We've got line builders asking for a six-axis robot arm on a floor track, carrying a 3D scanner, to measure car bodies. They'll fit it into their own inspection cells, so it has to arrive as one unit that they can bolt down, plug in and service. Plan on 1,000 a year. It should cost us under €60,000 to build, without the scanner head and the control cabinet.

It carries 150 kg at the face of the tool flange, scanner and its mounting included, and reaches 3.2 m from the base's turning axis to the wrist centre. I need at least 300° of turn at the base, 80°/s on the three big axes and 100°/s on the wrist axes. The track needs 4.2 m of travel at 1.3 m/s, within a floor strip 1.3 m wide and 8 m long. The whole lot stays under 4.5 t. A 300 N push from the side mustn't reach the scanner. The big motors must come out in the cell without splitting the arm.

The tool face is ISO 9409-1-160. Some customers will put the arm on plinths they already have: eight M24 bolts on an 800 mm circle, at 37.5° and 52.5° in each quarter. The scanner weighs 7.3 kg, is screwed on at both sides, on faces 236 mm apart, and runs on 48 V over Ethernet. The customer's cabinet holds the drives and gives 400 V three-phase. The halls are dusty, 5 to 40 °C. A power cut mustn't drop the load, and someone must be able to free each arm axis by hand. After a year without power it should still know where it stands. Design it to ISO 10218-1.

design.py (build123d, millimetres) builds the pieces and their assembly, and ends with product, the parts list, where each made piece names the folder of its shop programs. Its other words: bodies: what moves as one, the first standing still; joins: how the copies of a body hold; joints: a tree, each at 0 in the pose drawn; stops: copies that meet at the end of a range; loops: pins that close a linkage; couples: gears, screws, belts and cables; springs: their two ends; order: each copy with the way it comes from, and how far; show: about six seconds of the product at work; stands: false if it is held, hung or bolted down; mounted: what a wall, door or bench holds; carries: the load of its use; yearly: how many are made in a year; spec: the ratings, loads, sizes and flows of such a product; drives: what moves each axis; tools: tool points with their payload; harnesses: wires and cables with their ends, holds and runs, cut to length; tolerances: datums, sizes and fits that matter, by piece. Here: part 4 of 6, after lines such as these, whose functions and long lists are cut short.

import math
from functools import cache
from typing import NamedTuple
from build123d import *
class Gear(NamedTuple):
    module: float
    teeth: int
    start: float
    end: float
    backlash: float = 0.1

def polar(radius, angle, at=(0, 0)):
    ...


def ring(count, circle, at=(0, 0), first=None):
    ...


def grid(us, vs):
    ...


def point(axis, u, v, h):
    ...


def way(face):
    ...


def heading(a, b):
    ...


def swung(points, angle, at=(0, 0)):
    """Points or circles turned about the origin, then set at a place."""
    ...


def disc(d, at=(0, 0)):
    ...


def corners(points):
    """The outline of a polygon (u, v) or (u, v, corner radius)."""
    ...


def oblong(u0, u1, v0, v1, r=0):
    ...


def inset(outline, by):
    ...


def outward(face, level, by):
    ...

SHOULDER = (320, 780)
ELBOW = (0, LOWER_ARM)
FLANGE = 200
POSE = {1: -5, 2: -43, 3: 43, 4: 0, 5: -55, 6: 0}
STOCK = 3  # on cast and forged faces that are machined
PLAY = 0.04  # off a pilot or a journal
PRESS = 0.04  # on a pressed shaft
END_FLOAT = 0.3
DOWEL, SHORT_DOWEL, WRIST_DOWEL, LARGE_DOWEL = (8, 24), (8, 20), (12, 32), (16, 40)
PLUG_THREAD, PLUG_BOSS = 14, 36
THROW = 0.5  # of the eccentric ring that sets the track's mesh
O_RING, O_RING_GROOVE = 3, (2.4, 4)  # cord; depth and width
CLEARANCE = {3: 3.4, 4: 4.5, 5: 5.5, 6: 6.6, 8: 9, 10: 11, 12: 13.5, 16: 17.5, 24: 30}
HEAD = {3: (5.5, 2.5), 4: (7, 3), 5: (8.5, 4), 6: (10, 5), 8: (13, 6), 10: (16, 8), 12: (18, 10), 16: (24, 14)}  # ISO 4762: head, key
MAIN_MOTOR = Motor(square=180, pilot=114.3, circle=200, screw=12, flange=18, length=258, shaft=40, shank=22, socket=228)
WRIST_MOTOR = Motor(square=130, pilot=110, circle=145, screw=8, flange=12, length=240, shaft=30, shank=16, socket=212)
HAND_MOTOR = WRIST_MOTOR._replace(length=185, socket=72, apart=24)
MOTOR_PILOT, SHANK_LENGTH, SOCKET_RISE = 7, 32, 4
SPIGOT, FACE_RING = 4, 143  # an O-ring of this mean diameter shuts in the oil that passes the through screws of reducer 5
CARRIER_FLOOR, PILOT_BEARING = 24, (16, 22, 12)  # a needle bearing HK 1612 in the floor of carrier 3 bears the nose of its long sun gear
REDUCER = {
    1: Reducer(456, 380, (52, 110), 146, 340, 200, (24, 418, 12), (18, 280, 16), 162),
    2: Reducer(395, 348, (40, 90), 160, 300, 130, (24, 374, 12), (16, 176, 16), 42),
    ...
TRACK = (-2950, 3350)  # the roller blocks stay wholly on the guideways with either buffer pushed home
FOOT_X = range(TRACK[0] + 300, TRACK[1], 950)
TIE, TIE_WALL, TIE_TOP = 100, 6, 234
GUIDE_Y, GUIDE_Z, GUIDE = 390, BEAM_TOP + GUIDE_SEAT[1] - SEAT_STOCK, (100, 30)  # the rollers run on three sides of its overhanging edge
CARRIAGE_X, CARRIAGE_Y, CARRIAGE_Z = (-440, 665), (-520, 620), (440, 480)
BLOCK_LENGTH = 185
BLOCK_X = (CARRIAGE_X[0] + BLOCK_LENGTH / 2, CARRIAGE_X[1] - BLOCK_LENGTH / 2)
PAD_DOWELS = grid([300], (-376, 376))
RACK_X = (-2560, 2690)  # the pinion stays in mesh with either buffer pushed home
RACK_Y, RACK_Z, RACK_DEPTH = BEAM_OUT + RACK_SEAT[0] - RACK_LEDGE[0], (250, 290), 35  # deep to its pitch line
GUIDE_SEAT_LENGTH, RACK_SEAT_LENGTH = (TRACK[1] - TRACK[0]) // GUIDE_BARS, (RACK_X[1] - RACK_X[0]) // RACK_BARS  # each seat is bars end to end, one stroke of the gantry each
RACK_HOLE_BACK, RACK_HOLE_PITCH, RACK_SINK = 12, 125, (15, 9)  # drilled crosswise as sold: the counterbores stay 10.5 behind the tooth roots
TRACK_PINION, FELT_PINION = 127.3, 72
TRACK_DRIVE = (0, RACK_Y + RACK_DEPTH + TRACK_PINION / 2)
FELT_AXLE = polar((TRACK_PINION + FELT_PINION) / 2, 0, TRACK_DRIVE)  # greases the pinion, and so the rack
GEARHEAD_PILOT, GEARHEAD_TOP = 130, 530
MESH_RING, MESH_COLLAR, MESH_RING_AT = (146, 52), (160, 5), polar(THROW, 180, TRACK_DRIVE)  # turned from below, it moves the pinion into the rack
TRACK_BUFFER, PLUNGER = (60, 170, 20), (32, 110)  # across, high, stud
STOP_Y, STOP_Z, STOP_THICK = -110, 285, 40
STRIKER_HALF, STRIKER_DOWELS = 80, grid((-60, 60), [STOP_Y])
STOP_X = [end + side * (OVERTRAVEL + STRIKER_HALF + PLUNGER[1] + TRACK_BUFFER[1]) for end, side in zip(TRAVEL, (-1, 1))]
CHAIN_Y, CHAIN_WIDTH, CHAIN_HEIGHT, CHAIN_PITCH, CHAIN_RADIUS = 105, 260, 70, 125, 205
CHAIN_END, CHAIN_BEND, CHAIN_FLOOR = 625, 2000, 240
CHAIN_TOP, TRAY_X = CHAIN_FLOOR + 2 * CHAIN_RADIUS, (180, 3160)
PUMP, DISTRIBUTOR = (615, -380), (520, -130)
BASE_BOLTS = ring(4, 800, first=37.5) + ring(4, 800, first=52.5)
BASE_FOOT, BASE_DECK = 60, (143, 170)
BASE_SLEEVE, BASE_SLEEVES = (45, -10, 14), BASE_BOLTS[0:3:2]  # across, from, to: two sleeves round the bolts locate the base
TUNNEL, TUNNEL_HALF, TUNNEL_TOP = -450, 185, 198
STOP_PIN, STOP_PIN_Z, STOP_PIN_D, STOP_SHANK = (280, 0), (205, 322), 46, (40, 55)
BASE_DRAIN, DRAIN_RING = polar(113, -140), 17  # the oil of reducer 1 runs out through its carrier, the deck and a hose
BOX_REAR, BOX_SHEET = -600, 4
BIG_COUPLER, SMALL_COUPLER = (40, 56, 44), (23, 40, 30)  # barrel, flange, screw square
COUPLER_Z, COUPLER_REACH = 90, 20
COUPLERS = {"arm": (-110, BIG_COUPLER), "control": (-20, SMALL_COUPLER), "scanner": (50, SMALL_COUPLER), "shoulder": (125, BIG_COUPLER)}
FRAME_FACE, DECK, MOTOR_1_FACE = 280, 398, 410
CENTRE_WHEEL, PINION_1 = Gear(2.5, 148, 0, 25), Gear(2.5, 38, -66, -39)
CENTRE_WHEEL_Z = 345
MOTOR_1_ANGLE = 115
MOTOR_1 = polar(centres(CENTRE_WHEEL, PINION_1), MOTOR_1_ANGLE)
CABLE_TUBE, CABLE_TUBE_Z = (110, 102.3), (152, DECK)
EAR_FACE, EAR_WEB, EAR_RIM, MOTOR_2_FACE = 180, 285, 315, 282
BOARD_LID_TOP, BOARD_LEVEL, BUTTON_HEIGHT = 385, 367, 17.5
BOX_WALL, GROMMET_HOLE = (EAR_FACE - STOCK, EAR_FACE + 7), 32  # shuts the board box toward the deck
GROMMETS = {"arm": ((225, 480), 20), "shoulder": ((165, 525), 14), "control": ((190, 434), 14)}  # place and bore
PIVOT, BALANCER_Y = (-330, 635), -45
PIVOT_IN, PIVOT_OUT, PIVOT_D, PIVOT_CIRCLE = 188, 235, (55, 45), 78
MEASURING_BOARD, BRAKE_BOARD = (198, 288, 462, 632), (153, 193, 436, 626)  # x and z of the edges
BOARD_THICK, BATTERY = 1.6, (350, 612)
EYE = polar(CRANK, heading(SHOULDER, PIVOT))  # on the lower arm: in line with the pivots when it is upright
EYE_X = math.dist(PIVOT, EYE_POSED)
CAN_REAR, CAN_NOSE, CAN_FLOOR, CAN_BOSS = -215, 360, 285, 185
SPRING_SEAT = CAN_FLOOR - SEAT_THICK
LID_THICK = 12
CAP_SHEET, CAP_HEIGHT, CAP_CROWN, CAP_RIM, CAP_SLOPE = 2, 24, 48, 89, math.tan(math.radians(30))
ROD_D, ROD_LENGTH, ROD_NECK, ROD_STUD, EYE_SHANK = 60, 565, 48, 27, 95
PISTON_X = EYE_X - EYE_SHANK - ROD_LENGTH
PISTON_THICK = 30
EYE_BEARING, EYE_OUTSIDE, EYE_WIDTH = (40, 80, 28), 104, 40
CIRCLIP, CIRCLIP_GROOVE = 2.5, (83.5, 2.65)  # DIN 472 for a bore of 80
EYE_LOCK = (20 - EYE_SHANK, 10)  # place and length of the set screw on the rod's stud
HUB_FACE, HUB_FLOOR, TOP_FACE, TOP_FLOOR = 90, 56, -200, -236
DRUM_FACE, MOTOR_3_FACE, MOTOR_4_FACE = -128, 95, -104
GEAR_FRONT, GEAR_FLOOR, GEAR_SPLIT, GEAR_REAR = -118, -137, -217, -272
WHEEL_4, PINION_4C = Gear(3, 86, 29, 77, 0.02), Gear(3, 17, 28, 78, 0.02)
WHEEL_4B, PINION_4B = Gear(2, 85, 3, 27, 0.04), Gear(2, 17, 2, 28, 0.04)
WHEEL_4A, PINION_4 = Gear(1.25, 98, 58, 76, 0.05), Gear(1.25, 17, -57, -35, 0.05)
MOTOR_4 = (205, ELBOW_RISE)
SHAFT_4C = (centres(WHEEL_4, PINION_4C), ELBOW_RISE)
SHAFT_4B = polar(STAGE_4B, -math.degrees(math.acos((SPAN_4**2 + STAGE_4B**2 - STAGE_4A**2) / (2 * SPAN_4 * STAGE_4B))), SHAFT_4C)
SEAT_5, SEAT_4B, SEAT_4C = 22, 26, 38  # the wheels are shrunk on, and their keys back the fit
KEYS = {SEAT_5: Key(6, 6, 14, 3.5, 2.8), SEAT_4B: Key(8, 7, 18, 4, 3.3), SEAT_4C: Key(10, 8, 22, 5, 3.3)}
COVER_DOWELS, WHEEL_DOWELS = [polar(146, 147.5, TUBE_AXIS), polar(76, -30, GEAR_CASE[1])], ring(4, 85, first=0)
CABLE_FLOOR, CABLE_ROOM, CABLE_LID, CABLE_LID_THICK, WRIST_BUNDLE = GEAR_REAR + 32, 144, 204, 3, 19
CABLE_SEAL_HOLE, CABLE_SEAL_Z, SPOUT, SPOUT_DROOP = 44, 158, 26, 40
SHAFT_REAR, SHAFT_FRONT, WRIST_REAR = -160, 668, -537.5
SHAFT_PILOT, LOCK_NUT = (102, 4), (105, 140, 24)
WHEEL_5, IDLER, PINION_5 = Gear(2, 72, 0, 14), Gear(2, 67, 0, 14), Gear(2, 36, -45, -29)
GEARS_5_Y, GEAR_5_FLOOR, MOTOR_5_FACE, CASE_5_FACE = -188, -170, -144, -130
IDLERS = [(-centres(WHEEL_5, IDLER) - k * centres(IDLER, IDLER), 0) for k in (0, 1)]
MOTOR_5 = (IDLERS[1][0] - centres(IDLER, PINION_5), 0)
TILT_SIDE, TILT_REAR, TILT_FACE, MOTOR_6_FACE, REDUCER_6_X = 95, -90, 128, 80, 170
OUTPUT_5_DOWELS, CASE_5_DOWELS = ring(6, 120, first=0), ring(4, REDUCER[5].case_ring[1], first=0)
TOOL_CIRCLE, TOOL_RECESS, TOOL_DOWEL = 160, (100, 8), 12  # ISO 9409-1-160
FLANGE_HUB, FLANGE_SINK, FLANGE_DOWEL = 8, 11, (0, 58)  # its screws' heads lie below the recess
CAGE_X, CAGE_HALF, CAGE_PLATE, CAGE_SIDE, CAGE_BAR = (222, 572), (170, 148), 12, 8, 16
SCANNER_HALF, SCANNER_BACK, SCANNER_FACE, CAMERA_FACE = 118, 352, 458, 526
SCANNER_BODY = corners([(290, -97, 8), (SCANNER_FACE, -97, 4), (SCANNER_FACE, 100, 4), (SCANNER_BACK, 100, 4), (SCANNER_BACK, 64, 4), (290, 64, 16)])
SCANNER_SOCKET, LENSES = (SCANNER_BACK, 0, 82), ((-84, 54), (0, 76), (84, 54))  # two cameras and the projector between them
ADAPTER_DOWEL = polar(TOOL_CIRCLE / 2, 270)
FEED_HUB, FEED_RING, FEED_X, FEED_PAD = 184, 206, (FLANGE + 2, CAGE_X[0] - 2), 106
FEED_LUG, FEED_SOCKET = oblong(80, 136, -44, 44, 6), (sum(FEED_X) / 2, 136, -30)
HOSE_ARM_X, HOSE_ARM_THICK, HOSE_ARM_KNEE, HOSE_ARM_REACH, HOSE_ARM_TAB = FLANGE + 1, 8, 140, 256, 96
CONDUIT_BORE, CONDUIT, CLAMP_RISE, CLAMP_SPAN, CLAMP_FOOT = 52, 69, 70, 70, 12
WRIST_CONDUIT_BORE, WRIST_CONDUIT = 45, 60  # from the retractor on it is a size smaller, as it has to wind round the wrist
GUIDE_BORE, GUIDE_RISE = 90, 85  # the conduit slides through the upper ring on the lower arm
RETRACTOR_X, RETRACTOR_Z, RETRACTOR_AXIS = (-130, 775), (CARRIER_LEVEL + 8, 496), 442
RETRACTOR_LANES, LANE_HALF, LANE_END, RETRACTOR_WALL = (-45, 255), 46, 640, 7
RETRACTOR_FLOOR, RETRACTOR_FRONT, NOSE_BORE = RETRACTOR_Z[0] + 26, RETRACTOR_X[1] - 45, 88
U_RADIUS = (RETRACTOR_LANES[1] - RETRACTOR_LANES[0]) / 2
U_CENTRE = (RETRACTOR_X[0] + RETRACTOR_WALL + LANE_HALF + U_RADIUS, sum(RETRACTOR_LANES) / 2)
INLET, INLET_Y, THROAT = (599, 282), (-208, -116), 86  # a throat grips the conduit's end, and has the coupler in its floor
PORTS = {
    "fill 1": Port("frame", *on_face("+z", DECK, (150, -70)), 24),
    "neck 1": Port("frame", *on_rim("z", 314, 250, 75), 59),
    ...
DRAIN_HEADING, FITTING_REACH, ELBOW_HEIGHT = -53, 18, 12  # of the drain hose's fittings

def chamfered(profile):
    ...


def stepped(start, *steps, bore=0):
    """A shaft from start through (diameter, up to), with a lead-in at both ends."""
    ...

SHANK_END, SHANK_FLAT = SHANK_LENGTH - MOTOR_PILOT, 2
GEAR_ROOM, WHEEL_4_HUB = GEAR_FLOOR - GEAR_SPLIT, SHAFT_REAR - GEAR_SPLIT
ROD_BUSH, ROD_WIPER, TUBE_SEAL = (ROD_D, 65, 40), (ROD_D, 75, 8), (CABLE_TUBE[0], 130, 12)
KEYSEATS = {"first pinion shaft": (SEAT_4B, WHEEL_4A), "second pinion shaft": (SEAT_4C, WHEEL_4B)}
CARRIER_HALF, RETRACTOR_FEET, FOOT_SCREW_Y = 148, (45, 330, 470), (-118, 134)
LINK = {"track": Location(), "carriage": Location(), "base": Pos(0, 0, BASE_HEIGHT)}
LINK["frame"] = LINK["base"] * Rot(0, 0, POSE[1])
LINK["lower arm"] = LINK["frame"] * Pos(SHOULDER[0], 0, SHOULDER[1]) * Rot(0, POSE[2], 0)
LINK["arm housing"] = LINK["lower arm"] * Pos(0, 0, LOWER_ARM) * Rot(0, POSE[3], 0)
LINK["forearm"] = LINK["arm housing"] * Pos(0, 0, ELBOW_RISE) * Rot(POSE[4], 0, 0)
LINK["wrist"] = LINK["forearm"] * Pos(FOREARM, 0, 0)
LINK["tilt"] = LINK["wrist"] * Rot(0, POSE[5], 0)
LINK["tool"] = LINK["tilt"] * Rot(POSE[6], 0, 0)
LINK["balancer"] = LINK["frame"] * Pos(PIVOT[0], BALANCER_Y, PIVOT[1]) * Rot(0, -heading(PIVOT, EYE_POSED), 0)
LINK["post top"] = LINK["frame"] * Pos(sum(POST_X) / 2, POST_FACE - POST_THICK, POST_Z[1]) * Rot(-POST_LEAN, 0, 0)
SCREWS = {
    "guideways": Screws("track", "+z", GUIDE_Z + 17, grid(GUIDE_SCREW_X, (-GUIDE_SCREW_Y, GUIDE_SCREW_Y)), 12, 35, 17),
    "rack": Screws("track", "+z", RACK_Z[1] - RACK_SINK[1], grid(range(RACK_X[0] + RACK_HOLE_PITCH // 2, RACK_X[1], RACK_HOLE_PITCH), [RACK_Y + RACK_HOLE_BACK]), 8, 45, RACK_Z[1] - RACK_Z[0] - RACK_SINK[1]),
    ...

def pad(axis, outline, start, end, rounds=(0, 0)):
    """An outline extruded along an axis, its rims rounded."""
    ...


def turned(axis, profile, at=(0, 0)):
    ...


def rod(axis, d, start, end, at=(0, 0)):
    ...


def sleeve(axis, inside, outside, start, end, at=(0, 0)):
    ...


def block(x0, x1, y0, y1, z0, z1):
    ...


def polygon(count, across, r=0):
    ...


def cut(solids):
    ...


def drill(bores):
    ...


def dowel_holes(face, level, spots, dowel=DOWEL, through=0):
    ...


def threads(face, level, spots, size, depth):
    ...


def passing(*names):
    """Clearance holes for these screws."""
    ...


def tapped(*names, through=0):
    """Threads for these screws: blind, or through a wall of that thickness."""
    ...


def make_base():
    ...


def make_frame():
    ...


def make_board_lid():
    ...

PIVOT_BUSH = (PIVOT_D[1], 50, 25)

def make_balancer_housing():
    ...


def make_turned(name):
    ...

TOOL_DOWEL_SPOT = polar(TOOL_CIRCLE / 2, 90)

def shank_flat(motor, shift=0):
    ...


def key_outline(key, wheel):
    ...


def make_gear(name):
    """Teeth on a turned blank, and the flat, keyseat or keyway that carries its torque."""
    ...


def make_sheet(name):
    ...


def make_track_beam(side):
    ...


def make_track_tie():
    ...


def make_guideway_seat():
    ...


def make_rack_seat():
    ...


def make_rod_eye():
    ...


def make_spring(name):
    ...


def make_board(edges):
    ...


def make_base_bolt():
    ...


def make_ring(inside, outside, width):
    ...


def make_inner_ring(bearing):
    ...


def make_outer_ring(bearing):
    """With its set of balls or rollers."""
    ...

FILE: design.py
@cache
def make_cone(b):
    """Its inner ring with rollers and cage; the raceway lies between two ribs."""
    half, long = math.radians(b.angle - b.lean), 0.68 * b.cone
    low, high = b.width - 0.87 * b.cone, b.width - 0.19 * b.cone
    r_low, r_high = [(z - b.apex) * math.tan(math.radians(b.lean) - half) + 0.05 for z in (low, high)]
    cage, flare = (b.bore + b.outside) / 4 + 0.2 * b.roller, 0.41 * b.cone * math.tan(math.radians(b.lean))
    lip, rib = 0.12 * b.roller, 0.35 * b.roller
    with BuildPart() as cone:
        with Locations((0, 0, (low + high) / 2)):
            Cone(cage - flare, cage + flare, 0.82 * b.cone)
            Cone(cage - flare - lip, cage + flare - lip, 0.82 * b.cone, mode=Mode.SUBTRACT)
        with Locations(*[Rot(0, 0, 360 * k / b.rollers) * Pos(0, 0, b.apex) * Rot(0, b.lean, 0) * Pos(0, 0, b.slant) for k in range(b.rollers)]):
            Cone((b.slant - long / 2) * math.tan(half), (b.slant + long / 2) * math.tan(half), long)
        with BuildSketch(Plane.XZ):
            Polygon((b.bore / 2, b.width - b.cone), (r_low + lip, b.width - b.cone), (r_low + lip, low), (r_low, low), (r_high, high), (r_high + rib, high), (r_high + rib, b.width),
                    (b.bore / 2, b.width), align=None)
        revolve(axis=Axis.Z)
        fillet(cone.edges().filter_by(GeomType.CIRCLE).group_by(Axis.Z)[-1].sort_by(SortBy.RADIUS)[0], 1)
    return cone.part


@cache
def make_lip_seal(shaft, bore, width):
    with BuildPart() as seal:
        add(sleeve("z", shaft, bore, 0, width))
        cut(sleeve("z", shaft + 5, bore - 5, 0, width - 3))
        add(turned("z", [(shaft / 2 + 1, 0), (shaft / 2 + 1, 3), (shaft / 2 - (bore - shaft) / 20, 1)]))  # the lip, free
    return seal.part


@cache
def make_o_ring(pilot):
    with BuildPart() as o_ring:
        Torus(pilot / 2 - O_RING_GROOVE[0] + O_RING / 2, O_RING / 2)
    return o_ring.part


def make_face_ring(d):
    with BuildPart() as o_ring:
        Torus(d / 2, O_RING / 2)
    return o_ring.part


def face_ring_groove(d, at=(0, 0)):
    return sleeve("z", d - O_RING_GROOVE[1], d + O_RING_GROOVE[1], 0, O_RING_GROOVE[0], at)


def o_ring_groove(pilot, level):
    return sleeve("z", pilot - 2 * O_RING_GROOVE[0], pilot + 1, level - O_RING_GROOVE[1] / 2, level + O_RING_GROOVE[1] / 2)


def make_lock_nut():
    """Its locking screw squeezes a slit stretch of the thread."""
    bore, outside, width = LOCK_NUT
    with BuildPart() as nut:
        add(turned("z", [(bore / 2, 0), (61, 0), (61, 6), (outside / 2, 6), (outside / 2, width), (bore / 2, width)]))
        with PolarLocations(outside / 2, 4):
            Box(10, 12, 2 * width, mode=Mode.SUBTRACT)
        cut([pad("z", swung(oblong(50, outside, -16, 16), 45), width - 7, width - 6), pad("z", swung(polygon(6, 5), 0, polar(62, 45)), width - 4, width)])
        add(rod("z", 10, width - 7, width - 6, polar(62, 45)))
    return nut.part


def make_circlip():
    with BuildPart() as circlip:
        add(sleeve("z", CIRCLIP_GROOVE[0] - 14, CIRCLIP_GROOVE[0], 0, CIRCLIP))
        cut([block(0, CIRCLIP_GROOVE[0], -5, 5, 0, CIRCLIP), *[rod("z", 3, 0, CIRCLIP, polar(37.5, a)) for a in (-13, 13)]])
    return circlip.part


def make_piston_nut():
    with BuildPart() as nut:
        add(pad("z", polygon(6, 75, 4), 0, 24))
        Hole(ROD_NECK / 2)
    return nut.part


@cache
def make_key(key):
    with BuildPart() as piece:
        add(pad("x", key_outline(key, Gear(1, 1, 0, 0)), 0, key.high))
    return piece.part


@cache
def make_buffer(across, high, stud):
    with BuildPart() as buffer:
        add([pad("z", disc(across), 0, high, (0, 4)), rod("z", stud, -1.5 * stud, 0)])
    return buffer.part


@cache
def make_plunger():
    with BuildPart() as plunger:
        add(turned("z", stepped(0, (20, PLUNGER[1] - 10), PLUNGER)))
    return plunger.part


@cache
def make_oil_plug():
    with BuildPart() as plug:
        add([rod("z", 20, -PLUG_THREAD, 0), rod("z", 25, 0, 4)])
        cut(pad("z", polygon(6, 10), -3, 4))
    return plug.part


def make_fitting(size, elbow=False):
    with BuildPart() as fitting:
        add([rod("z", size, -10, 0), pad("z", polygon(6, size + 6, 1), 0, 4), rod("z", 15, 0, FITTING_REACH + 2 * elbow)])
        if elbow:
            add(rod("x", 14, 0, FITTING_REACH, (0, ELBOW_HEIGHT)))
            cut(rod("x", 5, 0, FITTING_REACH, (0, ELBOW_HEIGHT)))
        cut(rod("z", 5.5, -10, FITTING_REACH - 2 * elbow))
    return fitting.part


@cache
def make_set_screw(size, length):
    with BuildPart() as screw:
        add(turned("z", chamfered([(0, -length), (size / 2, -length, 0.6), (size / 2, 0), (0, 0)])))
        cut(pad("z", polygon(6, size / 2), -4, 0))
    return screw.part


@cache
def make_dowel(d, length):
    with BuildPart() as dowel:
        add(turned("z", stepped(0, (d, length))))
    return dowel.part


@cache
def make_grommet(bore):
    wall = BOX_WALL[1] - BOX_WALL[0]
    with BuildPart() as grommet:
        add(turned("z", stepped(-wall - 3, (GROMMET_HOLE + 4, -wall), (GROMMET_HOLE, 0), (GROMMET_HOLE + 8, 4), bore=bore)))
    return grommet.part


def make_cable_seal():
    with BuildPart() as seal:
        add(turned("z", stepped(-CABLE_LID_THICK - 3, (CABLE_SEAL_HOLE + 4, -CABLE_LID_THICK), (CABLE_SEAL_HOLE, 0), (CABLE_SEAL_HOLE + 10, 4))))
        add(Rot(0, SPOUT_DROOP, 0) * pad("z", disc(WRIST_BUNDLE + 9), 4, SPOUT, (0, 2)))
        cut(Rot(0, SPOUT_DROOP, 0) * rod("z", WRIST_BUNDLE, -SPOUT, SPOUT))
    return seal.part


@cache
def make_clip(d):
    with BuildPart() as clip:
        add([rod("x", d + 4, -8, 8, (0, d / 2 + 2)), pad("z", corners([(-7.5, -2), (7.5, -2), (7.5, d / 2 + 20, 6), (-7.5, d / 2 + 20, 6)]), 0, 3)])
        cut([rod("x", d, -8, 8, (0, d / 2 + 2)), rod("z", CLEARANCE[6], 0, 3, (0, d / 2 + 12))])
    return clip.part


@cache
def make_conduit_clamp(swivel=False):
    """Two shells, screwed together at their ears. In the swivel clamp a ball holds the conduit's end, and turns with it."""
    bore, shell = (WRIST_CONDUIT, 16) if swivel else (CONDUIT, 21)
    r, ears = CONDUIT / 2, grid([0], (-CONDUIT / 2 - 18, CONDUIT / 2 + 18))
    with BuildPart() as clamp:
        add([turned("x", [(0, -shell), (r + 8, -shell, 3), (r + 13, 0, 40), (r + 8, shell, 3), (0, shell)], (0, CLAMP_RISE)), pad("z", oblong(-46, 46, -24, 24, 8), 0, CLAMP_FOOT), block(-18, 18, -22, 22, 5, 30),
             pad("z", oblong(-14, 14, -r - 24, r + 24, 6), CLAMP_RISE - 14, CLAMP_RISE + 14)])
        add([rod("z", HEAD[6][0], CLAMP_RISE + 14, CLAMP_RISE + 20, spot) for spot in ears])
        cut([pad("z", swung(polygon(6, HEAD[6][1]), 0, spot), CLAMP_RISE + 17, CLAMP_RISE + 20) for spot in ears])
        cut([block(-22, 22, side * (r + 22), side * (r + 25), CLAMP_RISE - 0.5, CLAMP_RISE + 0.5) for side in (1, -1)])
        if swivel:
            add(turned("x", [(0, -21), (r + 3, -21, 2), (r + 5, -15), (r + 5, 15), (r + 3, 21, 2), (0, 21)], (0, CLAMP_RISE)))
        cut([rod("x", bore, -22, 22, (0, CLAMP_RISE)), *[rod("z", CLEARANCE[8], 0, CLAMP_FOOT, spot) for spot in ring(2, CLAMP_SPAN, first=0)]])
    return clamp.part


def make_conduit_guide():
    """A ring with a rounded throat, on the foot of a clamp."""
    r = GUIDE_BORE / 2
    with BuildPart() as guide:
        add([pad("x", disc(GUIDE_BORE + 26, (0, GUIDE_RISE)), -16, 16, (3, 3)), pad("z", oblong(-46, 46, -24, 24, 8), 0, CLAMP_FOOT), block(-13, 13, -22, 22, 5, 36)])
        cut(turned("x", [(0, -16), (r + 9, -16), (r - 2, 0, 12), (r + 9, 16), (0, 16)], (0, GUIDE_RISE)))
        cut([rod("z", CLEARANCE[8], 0, CLAMP_FOOT, spot) for spot in ring(2, CLAMP_SPAN, first=0)])
    return guide.part


@cache
def make_coupler(barrel, flange, square):
    with BuildPart() as coupler:
        add([pad("z", polygon(4, flange, 4), 0, 4), rod("z", barrel, -COUPLER_REACH, COUPLER_REACH)])
        cut([rod("z", CLEARANCE[4], 0, 4, spot) for spot in ring(4, square * math.sqrt(2))])
    return coupler.part


# ================================================================ bought: servo motors (flange face on z = 0, body toward +z, socket toward +x)
def motor_stack(m):
    """Where the winding ends, where the rear bearing, the brake and the resolver begin, and the room's diameter."""
    return m.length - 92, m.length - 86, m.length - 70, m.length - 32, m.square - 18


@cache
def make_motor_housing(m):
    winding, rear, brake, resolver, room = motor_stack(m)
    body, corner = polygon(8, m.square - 4, 10), (m.square / math.sqrt(2) - m.circle / 2 - 1.2 * m.screw) / (math.sqrt(2) - 1)
    with BuildPart() as housing:
        add([pad("z", polygon(4, m.square, corner), 0, m.flange), pad("z", body, m.flange, m.length, (0, 6)), rod("z", m.pilot - PLAY, -MOTOR_PILOT, 0),
             pad("x", [(side * m.apart / 2, m.socket, 0.45 * m.apart) for side in (-1, 1)], 0, m.square / 2 + SOCKET_RISE)])
        cut([sleeve("z", 8, 11, m.length - 3, m.length, spot) for spot in ring(4, m.square - 26)])  # round the screws of its end cover
        cut([pad("z", inset(body, -1), level, level + 2).cut(pad("z", inset(body, 1.5), level, level + 2)) for level in (m.flange + 22, m.length - 56)])
        cut([rod("z", room, 22, winding + 4), rod("z", room, brake, m.length - 8), rod("z", m.shaft + 32, 4, brake), rod("z", m.shaft + 0.5, -MOTOR_PILOT, 4), o_ring_groove(m.pilot, -MOTOR_PILOT / 2),
             *[rod("z", CLEARANCE[m.screw], 0, m.flange, spot) for spot in ring(4, m.circle)]])
    return housing.part


@cache
def make_motor_rotor(m):
    winding, *_, room = motor_stack(m)
    with BuildPart() as rotor:
        add([rod("z", m.shaft - PLAY, -MOTOR_PILOT, m.length - 12), rod("z", 0.6 * room - 1.5, 34, winding - 8)])
        cut(rod("z", m.shank, -MOTOR_PILOT, SHANK_END + 1).cut(shank_flat(m, 0.5)))
    return rotor.part


@cache
def make_motor_part(m, part):
    winding, rear, brake, resolver, room = motor_stack(m)
    with BuildPart() as piece:
        add({"stator": lambda: sleeve("z", 0.6 * room, room, 26, winding),
             "brake": lambda: sleeve("z", m.shaft + 0.5, room - 10, brake, resolver),
             "resolver": lambda: sleeve("z", m.shaft + 0.5, m.shaft + 32, resolver, resolver + 18)}[part]())
    return piece.part


# ================================================================ bought: cycloidal reducers (output face on z = 0, motor toward +z)
def o_ring_level(axis):
    return REDUCER[axis].flange[0] - 7 if axis == 5 else REDUCER[axis].flange[1] + 7


def reducer_race(axis):
    """Diameters of the carrier and the case at the main bearings, and a bearing's width."""
    return REDUCER[axis].output - 32, REDUCER[axis].output - 8, REDUCER[axis].length // 8


def make_reducer_case(axis):
    g = REDUCER[axis]
    count, circle, size = g.case_ring
    with BuildPart() as case:
        add(turned("z", stepped(10, (g.pilot - PLAY, g.flange[0]), (g.outside, g.flange[1]), (g.pilot - PLAY, g.length - 14), bore=reducer_race(axis)[1])))
        cut([o_ring_groove(g.pilot, o_ring_level(axis)), *[rod("z", CLEARANCE[size], *g.flange, spot) for spot in ring(count, circle)]])
        if axis == 1:
            cut([rod("z", 20, g.flange[0], g.flange[1] - SCREWS["case 1"].grip, spot) for spot in ring(count, circle)])
        if axis == 5:
            cut([rod("z", DOWEL[0], *g.flange, spot) for spot in CASE_5_DOWELS])
    return case.part


def carrier_holes(axis):
    g, screws = REDUCER[axis], SCREWS[f"output {axis}"]
    return [] if axis == 5 else threads("-z", 0, ring(*g.output_ring[:2]), screws.size, screws.length - screws.grip + 4)


def make_reducer_carrier(axis):
    """Output flange, carrier and the two cycloid discs."""
    g, (body, case, width) = REDUCER[axis], reducer_race(axis)
    first, last = 22 + width, g.length - 17 - width
    middle = (first + last) / 2
    with BuildPart() as carrier:
        add(turned("z", stepped(-SPIGOT, (g.spigot - PLAY, 0), (g.output, 8), (body, first), (case - 2, middle - 0.5), (body, middle + 0.5), (case - 2, last), (body, g.length))))
        cut(rod("z", g.bore, CARRIER_FLOOR, g.length))
        if axis == 3:
            cut(rod("z", PILOT_BEARING[1], CARRIER_FLOOR - PILOT_BEARING[2], CARRIER_FLOOR))
        if axis in (1, 5):
            cut(rod("z", g.bore + 12, 30 - PLAY, 42 + PLAY))  # for the input's bearing
        if axis == 1:
            cut([rod("z", TUBE_SEAL[1], -SPIGOT, CARRIER_FLOOR), rod("z", 8, 0, g.length, BASE_DRAIN), face_ring_groove(DRAIN_RING, BASE_DRAIN)])
            cut(Rot(0, 0, heading((0, 0), BASE_DRAIN)) * rod("x", 8, 0, body / 2, (0, CARRIER_FLOOR)))
        if axis == 5:
            cut(face_ring_groove(FACE_RING))
            cut([rod("z", d, start, g.length, spot) for spot in ring(*g.output_ring[:2]) for d, start in ((CLEARANCE[10], 0), (17, SCREWS["output 5"].grip))])
            cut([rod("z", d, start, g.length, spot) for spot in OUTPUT_5_DOWELS for d, start in ((WRIST_DOWEL[0], 0), (WRIST_DOWEL[0] + 1, WRIST_DOWEL[1] / 2 + 2))])
        if axis == 6:
            drill(dowel_holes("-z", 0, swung([FLANGE_DOWEL], 180)))
        drill(carrier_holes(axis))
    return carrier.part


INPUT_SLEEVE_END = CENTRE_WHEEL_Z + 4 - BASE_DECK[1]
INPUT_SLEEVE_HOLES = threads("+z", INPUT_SLEEVE_END, SCREWS["centre wheel"].spots, 8, 14)


def make_input_sleeve():
    with BuildPart() as centre:
        add([sleeve("z", 120, 160 - PLAY, 25, INPUT_SLEEVE_END), sleeve("z", 150, REDUCER[1].bore + 12 - PLAY, 30, 42)])
        drill(INPUT_SLEEVE_HOLES)
    return centre.part


def make_input_gear(d, start, end, motor, flange, piloted=False):
    """A sun gear whose shank is shrunk into the motor's shaft; flange is where the motor's face lies."""
    with BuildPart() as gear:
        add(turned("z", stepped(start, (d, end), (motor.shank + 6, flange - MOTOR_PILOT), (motor.shank + PRESS, flange + SHANK_END))))
        cut(shank_flat(motor, flange))
        if piloted:
            add(turned("z", stepped(start - PILOT_BEARING[2], (PILOT_BEARING[0] - PLAY, start + 1))))
    return gear.part


def make_input_shaft():
    end, key = -GEARS_5_Y - TILT_SIDE, KEYS[SEAT_5]
    with BuildPart() as shaft:
        add([turned("z", stepped(25, (REDUCER[5].bore - 0.1, end - WHEEL_5.end), (SEAT_5 + PRESS, end))), rod("z", REDUCER[5].bore + 12 - PLAY, 30, 42),
             block(0, SEAT_5 / 2 + key.high - key.sunk, -key.wide / 2, key.wide / 2, end - 13, end - 1)])
    return shaft.part


# ================================================================ bought: track parts
def counterbored(name, head, depth):
    s = SCREWS[name]
    return [rod(s.face[1], d, s.level, outward(s.face, s.level, by), spot) for spot in s.spots for d, by in ((CLEARANCE[s.size], -s.grip), (head, depth))]


@cache
def make_guideway():
    with BuildPart() as guideway:
        add(pad("x", oblong(GUIDE_Y - GUIDE[0] / 2, GUIDE_Y + GUIDE[0] / 2, GUIDE_Z, GUIDE_Z + GUIDE[1], 1), *TRACK))
        cut(counterbored("guideways", 20, 20))
    return guideway.part


BLOCK_HOLES = threads("+z", CARRIAGE_Z[0], grid((-55, 55), [485]), 16, 24)


@cache
def make_roller_block():
    half, edge = BLOCK_LENGTH / 2, GUIDE_Y + GUIDE[0] / 2
    with BuildPart() as unit:
        add(pad("x", corners([(385, CARRIAGE_Z[0]), (385, GUIDE_Z + 15), (410, GUIDE_Z + 15), (410, GUIDE_Z - 45), (468, GUIDE_Z - 45), (468, 260, 5), (515, 260, 5), (515, CARRIAGE_Z[0])]), -half, half))
        add([rod("y", 72, 510, 521, (0, 305)), *[rod("y", 16, 510, 520, spot) for spot in grid((-50, 0, 50), (375, 415))]])
        cut([block(-half, half, 300, edge + 0.05, GUIDE_Z - 0.05, GUIDE_Z + GUIDE[1] + 0.05), rod("y", 44, 516, 521, (0, 305))])
        drill(BLOCK_HOLES)
    return unit.part


def make_rack():
    with BuildPart() as rack:
        add(block(*RACK_X, RACK_Y, RACK_Y + RACK_DEPTH, *RACK_Z))
        cut(counterbored("rack", *RACK_SINK))
    return rack.part


GEARHEAD_HOLES = threads("+z", GEARHEAD_TOP, ring(4, WRIST_MOTOR.circle), 8, 16)
GEARHEAD_OUTPUT_HOLES = threads("-z", RACK_Z[0] + END_FLOAT, [(0, 0)], 12, 28)


def make_gearhead():
    nose, top = RACK_Z[1] + 20, CARRIAGE_Z[1]
    with BuildPart() as gearhead:
        add([rod("z", GEARHEAD_PILOT - 2 * PLAY, nose, top), pad("z", polygon(4, 170, 16), top, top + 15), pad("z", polygon(4, 130, 22), top + 15, GEARHEAD_TOP)])
        cut([rod("z", 50, nose, 400), rod("z", WRIST_MOTOR.pilot, 400, GEARHEAD_TOP), *[rod("z", CLEARANCE[10] + 2 * THROW, top, top + 15, spot) for spot in ring(4, 200)]])
        drill(GEARHEAD_HOLES)
    return gearhead.part


def make_gearhead_output():
    with BuildPart() as output:
        add([turned("z", stepped(RACK_Z[0] + END_FLOAT, (40 + PRESS / 2, RACK_Z[1]), (50 - PLAY, 400.1), (106, 490))), block(0, 23, -6, 6, RACK_Z[0] + 2, RACK_Z[1] - 2)])
        cut(rod("z", 28, 440, 490))
        drill(GEARHEAD_OUTPUT_HOLES)
    return output.part


def make_track_pinion():
    with BuildPart() as pinion:
        add(sleeve("z", 40, TRACK_PINION, *RACK_Z))
        cut(block(0, 23.3, -6, 6, *RACK_Z))
    return pinion.part


def make_felt_axle():
    with BuildPart() as axle:
        add(turned("z", stepped(RACK_Z[0] - 3, (20, RACK_Z[0] - END_FLOAT), (12 - PLAY, RACK_Z[1] + END_FLOAT), (20, CARRIAGE_Z[0]), (10, CARRIAGE_Z[0] + 15))))
    return axle.part


def make_energy_chain(end):
    low, high, half, side = CHAIN_FLOOR + CHAIN_HEIGHT / 2, CHAIN_TOP + CHAIN_HEIGHT / 2, CHAIN_HEIGHT / 2, CHAIN_WIDTH / 2
    run, level = range(CHAIN_END, CHAIN_BEND, CHAIN_PITCH), SCREWS[end].level
    pins = grid(run, [low]) + [polar(CHAIN_RADIUS, a, (CHAIN_BEND, low + CHAIN_RADIUS)) for a in range(-90, 91, 36)] + grid(run[::-1], [high])
    parts = [block(CHAIN_END - 24, CHAIN_END + 20, CHAIN_Y - side + 8, CHAIN_Y + side - 8, level - 6, level)]
    for k in range(len(run) + 1) if end == "chain foot" else range(len(run) + 1, len(pins) - 1):
        a, b = pins[k:k + 2]
        middle, step, turn = math.dist(a, b) / 2, 8 * (k % 2), heading(a, b)
        plate = swung(oblong(-24, 2 * middle + 24, -half, half, 24), turn, a)
        parts += [pad("y", plate, CHAIN_Y + s * (side - step), CHAIN_Y + s * (side - step - 8)) for s in (1, -1)]
        parts += [pad("y", swung(oblong(middle - 14, middle + 14, v, v + 6), turn, a), CHAIN_Y - side + step + 4, CHAIN_Y + side - step - 4) for v in (1 - half, half - 7)]
    with BuildPart() as chain:
        add(parts)
        drill([b._replace(depth=10) for b in passing(end, f"clip {end}")])
    return chain.part


def make_grease_pump():
    x, y, z = *PUMP, CARRIAGE_Z[1]
    with BuildPart() as pump:
        add([block(x - 30, x + 30, y - 66, y + 66, z, z + 6), pad("z", oblong(x - 44, x + 44, y - 44, y + 44, 8), z, z + 70, (0, 4)),
             turned("z", [(0, z + 70), (40, z + 70), (40, z + 215, 6), (24, z + 222), (24, z + 262, 5), (0, z + 262)], PUMP)])
        drill(passing("pump"))
    return pump.part


def make_distributor():
    x, y, z = *DISTRIBUTOR, CARRIAGE_Z[1]
    with BuildPart() as unit:
        add([block(x + 40, x + 100, y - 45, y + 45, z, z + 6), block(x + 50, x + 90, y - 15, y + 15, z, z + 170), pad("y", oblong(x - 70, x + 140, z + 165, z + 200, 4), y - 25, y + 25)])
        drill(passing("distributor"))
    return unit.part

# ================================================================ bought: battery, retractor, feed-through, scanner
def make_battery():
    x, z = BATTERY
    with BuildPart() as pack:
        add([pad("y", oblong(x - 32, x + 32, z - 18, z + 18, 6), EAR_WEB, EAR_WEB + 36, (0, 4)), block(x - 46, x + 46, EAR_WEB, EAR_WEB + 3, z - 8, z + 8)])
        drill(passing("battery"))
    return pack.part


RETRACTOR_HOLES = tapped("retractor below")
SCANNER_HOLES = tapped("scanner right", "scanner left")
FEED_HOLES = [b._replace(depth=9, tap_depth=8.5) for b in tapped("feed-through top", "feed-through bottom", "hose arm")]


def make_retractor():
    (foot, top), front, nose, seam = RETRACTOR_Z, RETRACTOR_X[1], (RETRACTOR_LANES[0], RETRACTOR_AXIS), RETRACTOR_AXIS - 6
    half, middle = U_RADIUS + LANE_HALF + RETRACTOR_WALL, U_CENTRE[1]
    near, far = middle - half, middle + half
    plan = [(*U_CENTRE, half), (RETRACTOR_FRONT - 30, near + 30, 30), (RETRACTOR_FRONT - 30, far - 30, 30)]
    lanes = pad("z", [(x, middle, U_RADIUS + LANE_HALF) for x in (U_CENTRE[0], front)], RETRACTOR_AXIS - LANE_HALF, RETRACTOR_AXIS + LANE_HALF, (LANE_HALF - 1, LANE_HALF - 1))
    with BuildPart() as unit:
        add([pad("z", plan, RETRACTOR_FLOOR, seam - 3, (28, 1)), pad("z", plan, seam + 3, top, (1, 28)), pad("z", inset(plan, 3), seam - 4, seam + 4)])
        add(turned("x", [(0, front - 100), (57, front - 100, 8), (57, front - 14), (61, front - 12), (61, front, 2), (0, front)], nose))
        add([pad("z", oblong(x - 24, x + 24, FOOT_SCREW_Y[0] - 14, CARRIER_HALF - 1, 8), foot, SCREWS["retractor"].level) for x in RETRACTOR_FEET])
        add([pad("y", oblong(x - 24, x + 24, seam - 22, seam + 16, 6), near - 5, far + 5, (3, 3)) for x in (120, 390, 640)])  # latches
        add([pad("y", oblong(start, 668, z - 5, z + 5, 4), near - 3, far + 3, (2, 2)) for start, z in ((283, seam + 14), (70, seam - 20))])  # ribs
        add([pad("z", oblong(x - 14, x + 14, near + 36, far - 36, 6), top - 10, top + 5, (0, 3)) for x in (410, 655)])
        cut(lanes & block(RETRACTOR_X[0], LANE_END, near, far, foot, top))
        cut(turned("x", [(0, LANE_END - 40), (NOSE_BORE / 2, LANE_END - 40), (NOSE_BORE / 2, front - 50, 200), (NOSE_BORE / 2 + 14, front + 1), (0, front + 1)], nose))
        cut(rod("x", WRIST_CONDUIT, LANE_END - 1, LANE_END + THROAT, (RETRACTOR_LANES[1], RETRACTOR_AXIS)))
        drill(passing("retractor") + RETRACTOR_HOLES)
    return unit.part


def make_retractor_inlet():
    """It hangs under the shell's front, and leads the line up into it."""
    (x, z), (mouth, back), r = INLET, INLET_Y, CONDUIT / 2
    with BuildPart() as inlet:
        add(turned("y", [(0, mouth), (r + 13, mouth, 4), (r + 13, mouth + 36, 4), (r + 7, mouth + 40), (r + 7, back - 10), (0, back - 10)], INLET))
        add(pad("y", [(x, z, r + 12), (x + 44, RETRACTOR_FLOOR - 14, 8), (x - 44, RETRACTOR_FLOOR - 14, 8)], back - 36, back, (5, 4)))
        add(pad("z", oblong(x - 58, x + 58, back - 40, -10, 12), RETRACTOR_FLOOR - 22, RETRACTOR_FLOOR, (4, 0)))
        cut(rod("y", CONDUIT, mouth, mouth + THROAT, INLET))
    return inlet.part


def make_feed_hub():
    with BuildPart() as hub:
        add(turned("x", stepped(FLANGE - 6, (TOOL_RECESS[0] - 2.5 * PLAY, FLANGE), (FEED_HUB - PLAY, CAGE_X[0]))))
        add(rod("x", FEED_HUB + 4 - PLAY, FEED_X[0] + 6, FEED_X[1] - 6))  # its bearing
        cut([rod("x", CLEARANCE[12], FLANGE, CAGE_X[0], spot) for spot in SCREWS["tool"].spots] + [rod("x", TOOL_DOWEL, FLANGE, CAGE_X[0], spot) for spot in (TOOL_DOWEL_SPOT, ADAPTER_DOWEL)])
    return hub.part


def make_feed_housing():
    with BuildPart() as housing:
        add([pad("x", disc(FEED_RING), *FEED_X, (1, 1)), pad("x", oblong(-30, 30, -FEED_PAD, FEED_PAD, 2), *FEED_X), pad("x", FEED_LUG, *FEED_X)])
        cut([rod("x", FEED_HUB, *FEED_X), rod("x", FEED_HUB + 4, FEED_X[0] + 6 - END_FLOAT, FEED_X[1] - 6 + END_FLOAT)])
        cut(block(HOSE_ARM_X, HOSE_ARM_X + HOSE_ARM_THICK, 110, 140, -17, 50))
        drill(FEED_HOLES)
    return housing.part


def make_scanner():
    with BuildPart() as head:
        add(pad("y", SCANNER_BODY, -SCANNER_HALF, SCANNER_HALF, (3, 3)))
        add(pad("x", oblong(-124, 124, -62, 66, 14), SCANNER_FACE, CAMERA_FACE, (0, 8)))
        add([pad("x", disc(d, (y, 0)), CAMERA_FACE, CAMERA_FACE + 14, (0, 2)) for y, d in LENSES])
        cut([rod("x", d - 10, CAMERA_FACE + 8, CAMERA_FACE + 14, (y, 0)) for y, d in LENSES])
        add(pad("y", oblong(404, 450, -92, 36, 12), -SCANNER_HALF - 6, SCANNER_HALF + 6, (3, 3)))  # side covers
        add(pad("y", disc(26, (427, 16)), -SCANNER_HALF - 12, SCANNER_HALF + 12, (3, 3)))
        cut([pad("y", oblong(x, x + 6, -62, 40, 2), side * (SCANNER_HALF - 4), side * SCANNER_HALF) for x in range(304, 396, 14) for side in (1, -1)])  # vents
        drill(SCANNER_HOLES)
    return head.part


def make_scanner_cooler():
    with BuildPart() as cooler:
        add(pad("y", corners([(480, 66), (544, 66, 3), (532, 110, 4), (480, 112, 3)]), -SCANNER_HALF, SCANNER_HALF))
        cut([block(470, 550, y - 4, y + 4, 78, 120) for y in range(-104, 105, 13)])
    return cooler.part


def make_scanner_shade():
    with BuildPart() as shade:
        add(pad("y", corners([(SCANNER_FACE, -92), (522, -96, 3), (522, -84, 3), (SCANNER_FACE, -80)]), 3 - SCANNER_HALF, SCANNER_HALF - 3))
    return shade.part


# ================================================================ where everything sits
def seated(link, face, level, spot=(0, 0), turn=0):
    """A place on a link: z toward face, x at that heading."""
    return LINK[link] * Plane(point(face, *spot, level), point(face, *polar(1, turn), 0), way(face)).location


def meshed(gear, turn, mate, toward):
    """How far the mate is turned, when it lies toward that heading from a gear turned so far."""
    return toward + 180 + 180 / mate.teeth - (turn - toward) * gear.teeth / mate.teeth


def screw_places(size, length):
    return [seated(s.link, s.face, s.level, spot) for s in SCREWS.values() if (s.size, s.length) == (size, length) for spot in s.spots]


def clip_place(c):
    tab = point(c.face, *polar(1, c.heading + 90 * c.side), 0)
    return LINK[c.link] * Plane(point(c.face, *c.spot, c.level), tab.cross(way(c.face)), way(c.face)).location


def buffer_places(link, buffers, y):
    return [LINK[link] * Plane(point("y", *spot, y), z_dir=point("y", *polar(1, turn), 0)).location for spot, turn in buffers]


def port_place(p):
    return LINK[p.link] * Plane(p.at, z_dir=p.out).location


def key_on(shaft, place):
    seat, wheel = KEYSEATS[shaft]
    return place * Pos(seat / 2 - KEYS[seat].sunk, 0, (wheel.start + wheel.end) / 2) * make_key(KEYS[seat])


def journals(place, bearing):
    """A gear shaft's bearings, in the housing and in the cover."""
    return [place * Pos(0, 0, GEAR_ROOM + bearing.width) * Rot(180, 0, 0), place * Pos(0, 0, -bearing.width)]


def shim(place, bearing):
    return place * Pos(0, 0, -bearing.width - END_FLOAT) * make_ring(bearing.outside - 10, bearing.outside - 0.2, END_FLOAT)


def motors(m):
    return [MOTOR_AT[axis] for axis in MOTORS if MOTORS[axis] is m]


def rotors(m):
    return [ROTOR_AT[axis] for axis in MOTORS if MOTORS[axis] is m]


def motor_bearings(m):
    return [place * Pos(0, 0, z) * make_ring(m.shaft, m.shaft + 32, 16) for place in motors(m) for z in (4, motor_stack(m)[1])]


def main_bearings(axis):
    body, case, width = reducer_race(axis)
    return [REDUCER_AT[axis] * Pos(0, 0, z) * make_ring(body + PLAY, case, width) for z in (21.95, REDUCER[axis].length - 16.95 - width)]


def reducer_seal(axis):
    return REDUCER_AT[axis] * Pos(0, 0, 20) * Rot(180, 0, 0) * make_lip_seal(*reducer_race(axis)[:2], 8)


def reducer_o_ring(axis):
    return REDUCER_AT[axis] * Pos(0, 0, o_ring_level(axis)) * make_o_ring(REDUCER[axis].pilot)


TURN_4C = meshed(WHEEL_4, POSE[4], PINION_4C, 0)
TURN_4B = meshed(WHEEL_4B, TURN_4C, PINION_4B, heading(SHAFT_4C, SHAFT_4B))
TURN_IDLERS = [meshed(WHEEL_5, 0, IDLER, 180), meshed(IDLER, meshed(WHEEL_5, 0, IDLER, 180), IDLER, 180)]
MOTORS = {1: MAIN_MOTOR, 2: MAIN_MOTOR, 3: MAIN_MOTOR, 4: WRIST_MOTOR, 5: WRIST_MOTOR, 6: HAND_MOTOR, 7: WRIST_MOTOR}  # 7 drives the track
MOTOR_AT = {
    1: seated("frame", "+z", MOTOR_1_FACE, MOTOR_1, 90),
    2: seated("frame", "+y", MOTOR_2_FACE, SHOULDER, 180),
    3: seated("arm housing", "+y", MOTOR_3_FACE),
    4: seated("arm housing", "+x", MOTOR_4_FACE, MOTOR_4, 90),
    5: seated("wrist", "+y", MOTOR_5_FACE, MOTOR_5, 180),
    6: seated("tilt", "-x", MOTOR_6_FACE),
    7: seated("carriage", "+z", GEARHEAD_TOP, TRACK_DRIVE),
}
ROTOR_AT = {
    **MOTOR_AT,
    1: seated("frame", "+z", MOTOR_1_FACE, MOTOR_1, meshed(CENTRE_WHEEL, 0, PINION_1, MOTOR_1_ANGLE)),
    4: seated("arm housing", "+x", MOTOR_4_FACE, MOTOR_4, meshed(WHEEL_4A, TURN_4B, PINION_4, heading(SHAFT_4B, MOTOR_4))),
    5: seated("wrist", "+y", MOTOR_5_FACE, MOTOR_5) * Rot(0, 0, meshed(IDLER, TURN_IDLERS[1], PINION_5, 180)),
}
REDUCER_AT = {
    1: seated("frame", "+z", BASE_DECK[1]),
    2: seated("frame", "+y", HUB_FACE, SHOULDER),
    3: seated("arm housing", "+y", TOP_FACE),
    5: seated("wrist", "-y", -TILT_SIDE),
    6: seated("tilt", "-x", REDUCER_6_X),
}
OUTPUT_AT = {
    1: seated("base", "+z", BASE_DECK[1]),
    2: seated("lower arm", "+y", HUB_FACE),
    3: seated("lower arm", "+y", TOP_FACE, ELBOW),
    5: seated("tilt", "-y", -TILT_SIDE),
    6: seated("tool", "-x", REDUCER_6_X),
}
SHAFT_4B_AT = seated("arm housing", "+x", GEAR_SPLIT, SHAFT_4B, TURN_4B)
SHAFT_4C_AT = seated("arm housing", "+x", GEAR_SPLIT, SHAFT_4C, TURN_4C)
IDLERS_AT = [seated("wrist", "+y", GEARS_5_Y, spot) * Rot(0, 0, turn) for spot, turn in zip(IDLERS, TURN_IDLERS)]
DOWELS_AT = ([seated("arm housing", "+x", GEAR_SPLIT, spot) for spot in COVER_DOWELS] + [seated("forearm", "+x", SHAFT_REAR, spot) for spot in WHEEL_DOWELS]
             + [seated("tool", "+x", REDUCER_6_X, FLANGE_DOWEL)] + [seated("wrist", "-y", CASE_5_FACE, spot) for spot in CASE_5_DOWELS])
LARGE_DOWELS_AT = [Pos(*spot, CARRIAGE_Z[1]) for spot in PAD_DOWELS + swung(PAD_DOWELS, 180)] + [Pos(*spot, CARRIAGE_Z[0]) for spot in STRIKER_DOWELS]
STOPS_AT = [seated("track", face, x, (STOP_Y, STOP_Z)) for face, x in zip(("+x", "-x"), STOP_X)]
DRIVE_AT, FELT_AT = Pos(*TRACK_DRIVE, 0), Pos(*FELT_AXLE, RACK_Z[0])
PISTON_AT = seated("balancer", "+x", PISTON_X)
NIPPLE_AT = seated("base", "-z", BASE_DECK[0] - STOCK, BASE_DRAIN)
DRAIN_ELBOW_AT = seated("base", "+y", PORTS["drain 1"].depth - TUNNEL_HALF, tuple(PORTS["drain 1"].at)[::2], DRAIN_HEADING)
CABLE_SEAL_AT = seated("arm housing", "-x", GEAR_REAR - CABLE_LID_THICK, (0, CABLE_SEAL_Z), -90)
SPOUT_AT = Plane(CABLE_SEAL_AT * Rot(0, SPOUT_DROOP, 0) * Pos(0, 0, SPOUT / 2))
NOSE_AT = seated("balancer", "+x", CAN_NOSE)
EYE_AT = seated("balancer", "+y", 0, (EYE_X, 0))

if __name__ == "__main__":
    assembly = Compound(children=[
        *[Pos(x, 0, 0) * make_sheet("track foot") for x in FOOT_X],  # Track foot
        LINK["track"] * make_track_beam(-1),  # Track beam-1
        LINK["track"] * make_track_beam(1),  # Rack beam-1
        *[Pos(x, 0, TIE_TOP - TIE / 2) * make_track_tie() for x in FOOT_X],  # Track tie
        *[place * Pos(x, 0, 0) * make_guideway_seat() for place in (Location(), Pos(sum(TRACK), 0, 0) * Rot(0, 0, 180)) for x in range(0, TRACK[1] - TRACK[0], GUIDE_SEAT_LENGTH)],  # Guideway seat
        *[Pos(x, 0, 0) * make_rack_seat() for x in range(0, RACK_X[1] - RACK_X[0], RACK_SEAT_LENGTH)],  # Rack seat
        *[place * make_guideway() for place in (Location(), Pos(sum(TRACK), 0, 0) * Rot(0, 0, 180))],  # Guideway
        LINK["track"] * make_rack(),  # Rack-1
        LINK["track"] * make_sheet("chain tray"),  # Chain tray-1
        *[Pos(x + math.copysign(STOP_THICK / 2, x), 0, 0) * make_sheet("end stop") for x in STOP_X],  # End stop
        *[place * make_buffer(*TRACK_BUFFER) for place in STOPS_AT],  # Track buffer
        *[place * Pos(0, 0, TRACK_BUFFER[1]) * make_plunger() for place in STOPS_AT],  # Buffer plunger
        LINK["track"] * make_energy_chain("chain foot"),  # Chain lower run-1
        LINK["carriage"] * make_energy_chain("chain head"),  # Energy chain-1
        *[Pos(x, 0, 0) * Rot(0, 0, turn) * make_roller_block() for turn in (0, 180) for x in BLOCK_X],  # Roller block
        LINK["carriage"] * make_sheet("carriage"),  # Carriage-1
        *[Rot(0, 0, turn) * make_sheet("robot pad") for turn in (0, 180)],  # Robot pad
        LINK["carriage"] * make_sheet("striker"),  # Striker-1
        *[place * Pos(0, 0, -LARGE_DOWEL[1] / 2) * make_dowel(*LARGE_DOWEL) for place in LARGE_DOWELS_AT],  # Large dowel
        *[seated("base", "+z", 0, spot) * make_turned("base sleeve") for spot in BASE_SLEEVES],  # Base sleeve
        LINK["carriage"] * make_sheet("chain bracket"),  # Chain bracket-1
        LINK["carriage"] * make_grease_pump(),  # Grease pump-1
        LINK["carriage"] * make_distributor(),  # Grease distributor-1
        DRIVE_AT * make_gearhead(),  # Gearhead case-1
        DRIVE_AT * make_gearhead_output(),  # Gearhead output-1
        DRIVE_AT * make_input_gear(26, 441, 490, WRIST_MOTOR, GEARHEAD_TOP),  # Gearhead sun-1
        DRIVE_AT * make_track_pinion(),  # Track pinion-1
        DRIVE_AT * Pos(0, 0, RACK_Z[0] - 5) * make_ring(13, 50, 5),  # Pinion washer-1
        Pos(*MESH_RING_AT, CARRIAGE_Z[1]) * make_turned("mesh ring"),  # Mesh ring-1
        Pos(*FELT_AXLE, 0) * make_felt_axle(),  # Felt pinion axle-1
        FELT_AT * make_ring(12, FELT_PINION, RACK_Z[1] - RACK_Z[0]),  # Felt pinion-1
        LINK["base"] * make_base(),  # Base-1
        *[seated("base", "+z", BASE_FOOT, spot) * make_ring(25, 44, 4) for spot in BASE_BOLTS],  # Base washer
        *[seated("base", "+z", BASE_FOOT + 4, spot) * make_base_bolt() for spot in BASE_BOLTS],  # Base bolt
        seated("base", "+z", STOP_PIN_Z[0], STOP_PIN) * make_turned("stop pin"),  # Stop pin-1
        NIPPLE_AT * make_fitting(10),  # Drain nipple-1
        DRAIN_ELBOW_AT * make_fitting(20, elbow=True),  # Drain elbow-1
        LINK["base"] * make_sheet("connector box"),  # Connector box-1
        LINK["base"] * make_sheet("box lid"),  # Box lid-1
        *[seated("base", "-x", BOX_REAR, (y, COUPLER_Z)) * make_coupler(*c) for y, c in COUPLERS.values() if c is BIG_COUPLER],  # Power socket
        *[seated("base", "-x", BOX_REAR, (y, COUPLER_Z)) * make_coupler(*c) for y, c in COUPLERS.values() if c is SMALL_COUPLER],  # Signal socket
        OUTPUT_AT[1] * Pos(0, 0, 16) * Rot(180, 0, 0) * make_lip_seal(*TUBE_SEAL),  # Tube seal-1
        OUTPUT_AT[1] * Pos(*BASE_DRAIN, O_RING_GROOVE[0] - O_RING / 2) * make_face_ring(DRAIN_RING),  # Reducer 1 drain O-ring-1
        LINK["frame"] * make_frame(),  # Frame-1
        seated("frame", "+z", CABLE_TUBE_Z[0]) * make_turned("cable tube"),  # Cable tube-1
        seated("frame", "+z", CENTRE_WHEEL_Z) * make_gear("centre wheel"),  # Centre wheel-1
        ROTOR_AT[1] * make_gear("pinion 1"),  # Pinion 1-1
        LINK["frame"] * make_board_lid(),  # Board lid-1
        seated("frame", "-y", BOARD_LEVEL, MEASURING_BOARD[::2]) * make_board(MEASURING_BOARD),  # Measuring board-1
        seated("frame", "-y", BOARD_LEVEL, BRAKE_BOARD[::2]) * make_board(BRAKE_BOARD),  # Brake board-1
        LINK["frame"] * make_sheet("button seal"),  # Button seal-1
        *[seated("frame", "-y", BOX_WALL[0], spot) * make_grommet(20) for spot, bore in GROMMETS.values() if bore == 20],  # Grommet 20
        *[seated("frame", "-y", BOX_WALL[0], spot) * make_grommet(14) for spot, bore in GROMMETS.values() if bore == 14],  # Grommet 14
        LINK["frame"] * make_battery(),  # Battery-1
        LINK["frame"] * make_sheet("harness bracket"),  # Harness bracket-1
        LINK["frame"] * make_sheet("hose post"),  # Hose post-1
        LINK["frame"] * make_sheet("hose plate"),  # Hose plate-1
        *[seated("frame", face, BALANCER_Y + side * PIVOT_OUT, PIVOT) * make_turned("pivot pin") for face, side in (("+y", -1), ("-y", 1))],  # Pivot pin
        LINK["balancer"] * make_balancer_housing(),  # Balancer housing-1
        *[seated("balancer", face, side * CAN_BOSS) * make_ring(*PIVOT_BUSH) for face, side in (("+y", -1), ("-y", 1))],  # Pivot bush
        LINK["balancer"] * make_sheet("balancer lid"),  # Balancer lid-1
        seated("balancer", "+x", CAN_REAR - LID_THICK - CAP_HEIGHT) * make_turned("balancer cap"),  # Balancer cap-1
        NOSE_AT * make_turned("guide sleeve"),  # Guide sleeve-1
        *[NOSE_AT * Pos(0, 0, z) * make_ring(*ROD_BUSH) for z in (-98, -38)],  # Rod bush
        NOSE_AT * Pos(0, 0, 12 - ROD_WIPER[2]) * make_lip_seal(*ROD_WIPER),  # Rod wiper-1
        PISTON_AT * make_turned("piston rod"),  # Piston rod-1
        PISTON_AT * make_turned("piston"),  # Piston-1
        seated("balancer", "-x", PISTON_X - PISTON_THICK) * make_piston_nut(),  # Piston nut-1
        seated("balancer", "-x", SPRING_SEAT) * make_turned("spring seat"),  # Spring seat-1
        PISTON_AT * make_spring("outer"),  # Outer spring-1
        PISTON_AT * make_spring("middle"),  # Middle spring-1
        PISTON_AT * make_spring("inner"),  # Inner spring-1
        EYE_AT * make_rod_eye(),  # Rod eye-1
        EYE_AT * Pos(0, 0, EYE_BEARING[2] / 2) * make_circlip(),  # Eye circlip-1
        EYE_AT * Pos(EYE_LOCK[0], ROD_STUD / 2 + EYE_LOCK[1], 0) * Rot(-90, 0, 0) * make_set_screw(8, EYE_LOCK[1]),  # Eye set screw-1
        EYE_AT * Pos(0, 0, -EYE_BEARING[2] / 2) * make_outer_ring(EYE_BEARING),  # Eye bearing outer ring-1
        EYE_AT * Pos(0, 0, -EYE_BEARING[2] / 2) * make_inner_ring(EYE_BEARING),  # Eye bearing inner ring-1
        *[seated("lower arm", face, outward(face, BALANCER_Y, EYE_BEARING[2] / 2), EYE) * make_turned("eye spacer") for face in ("-y", "+y")],  # Eye spacer
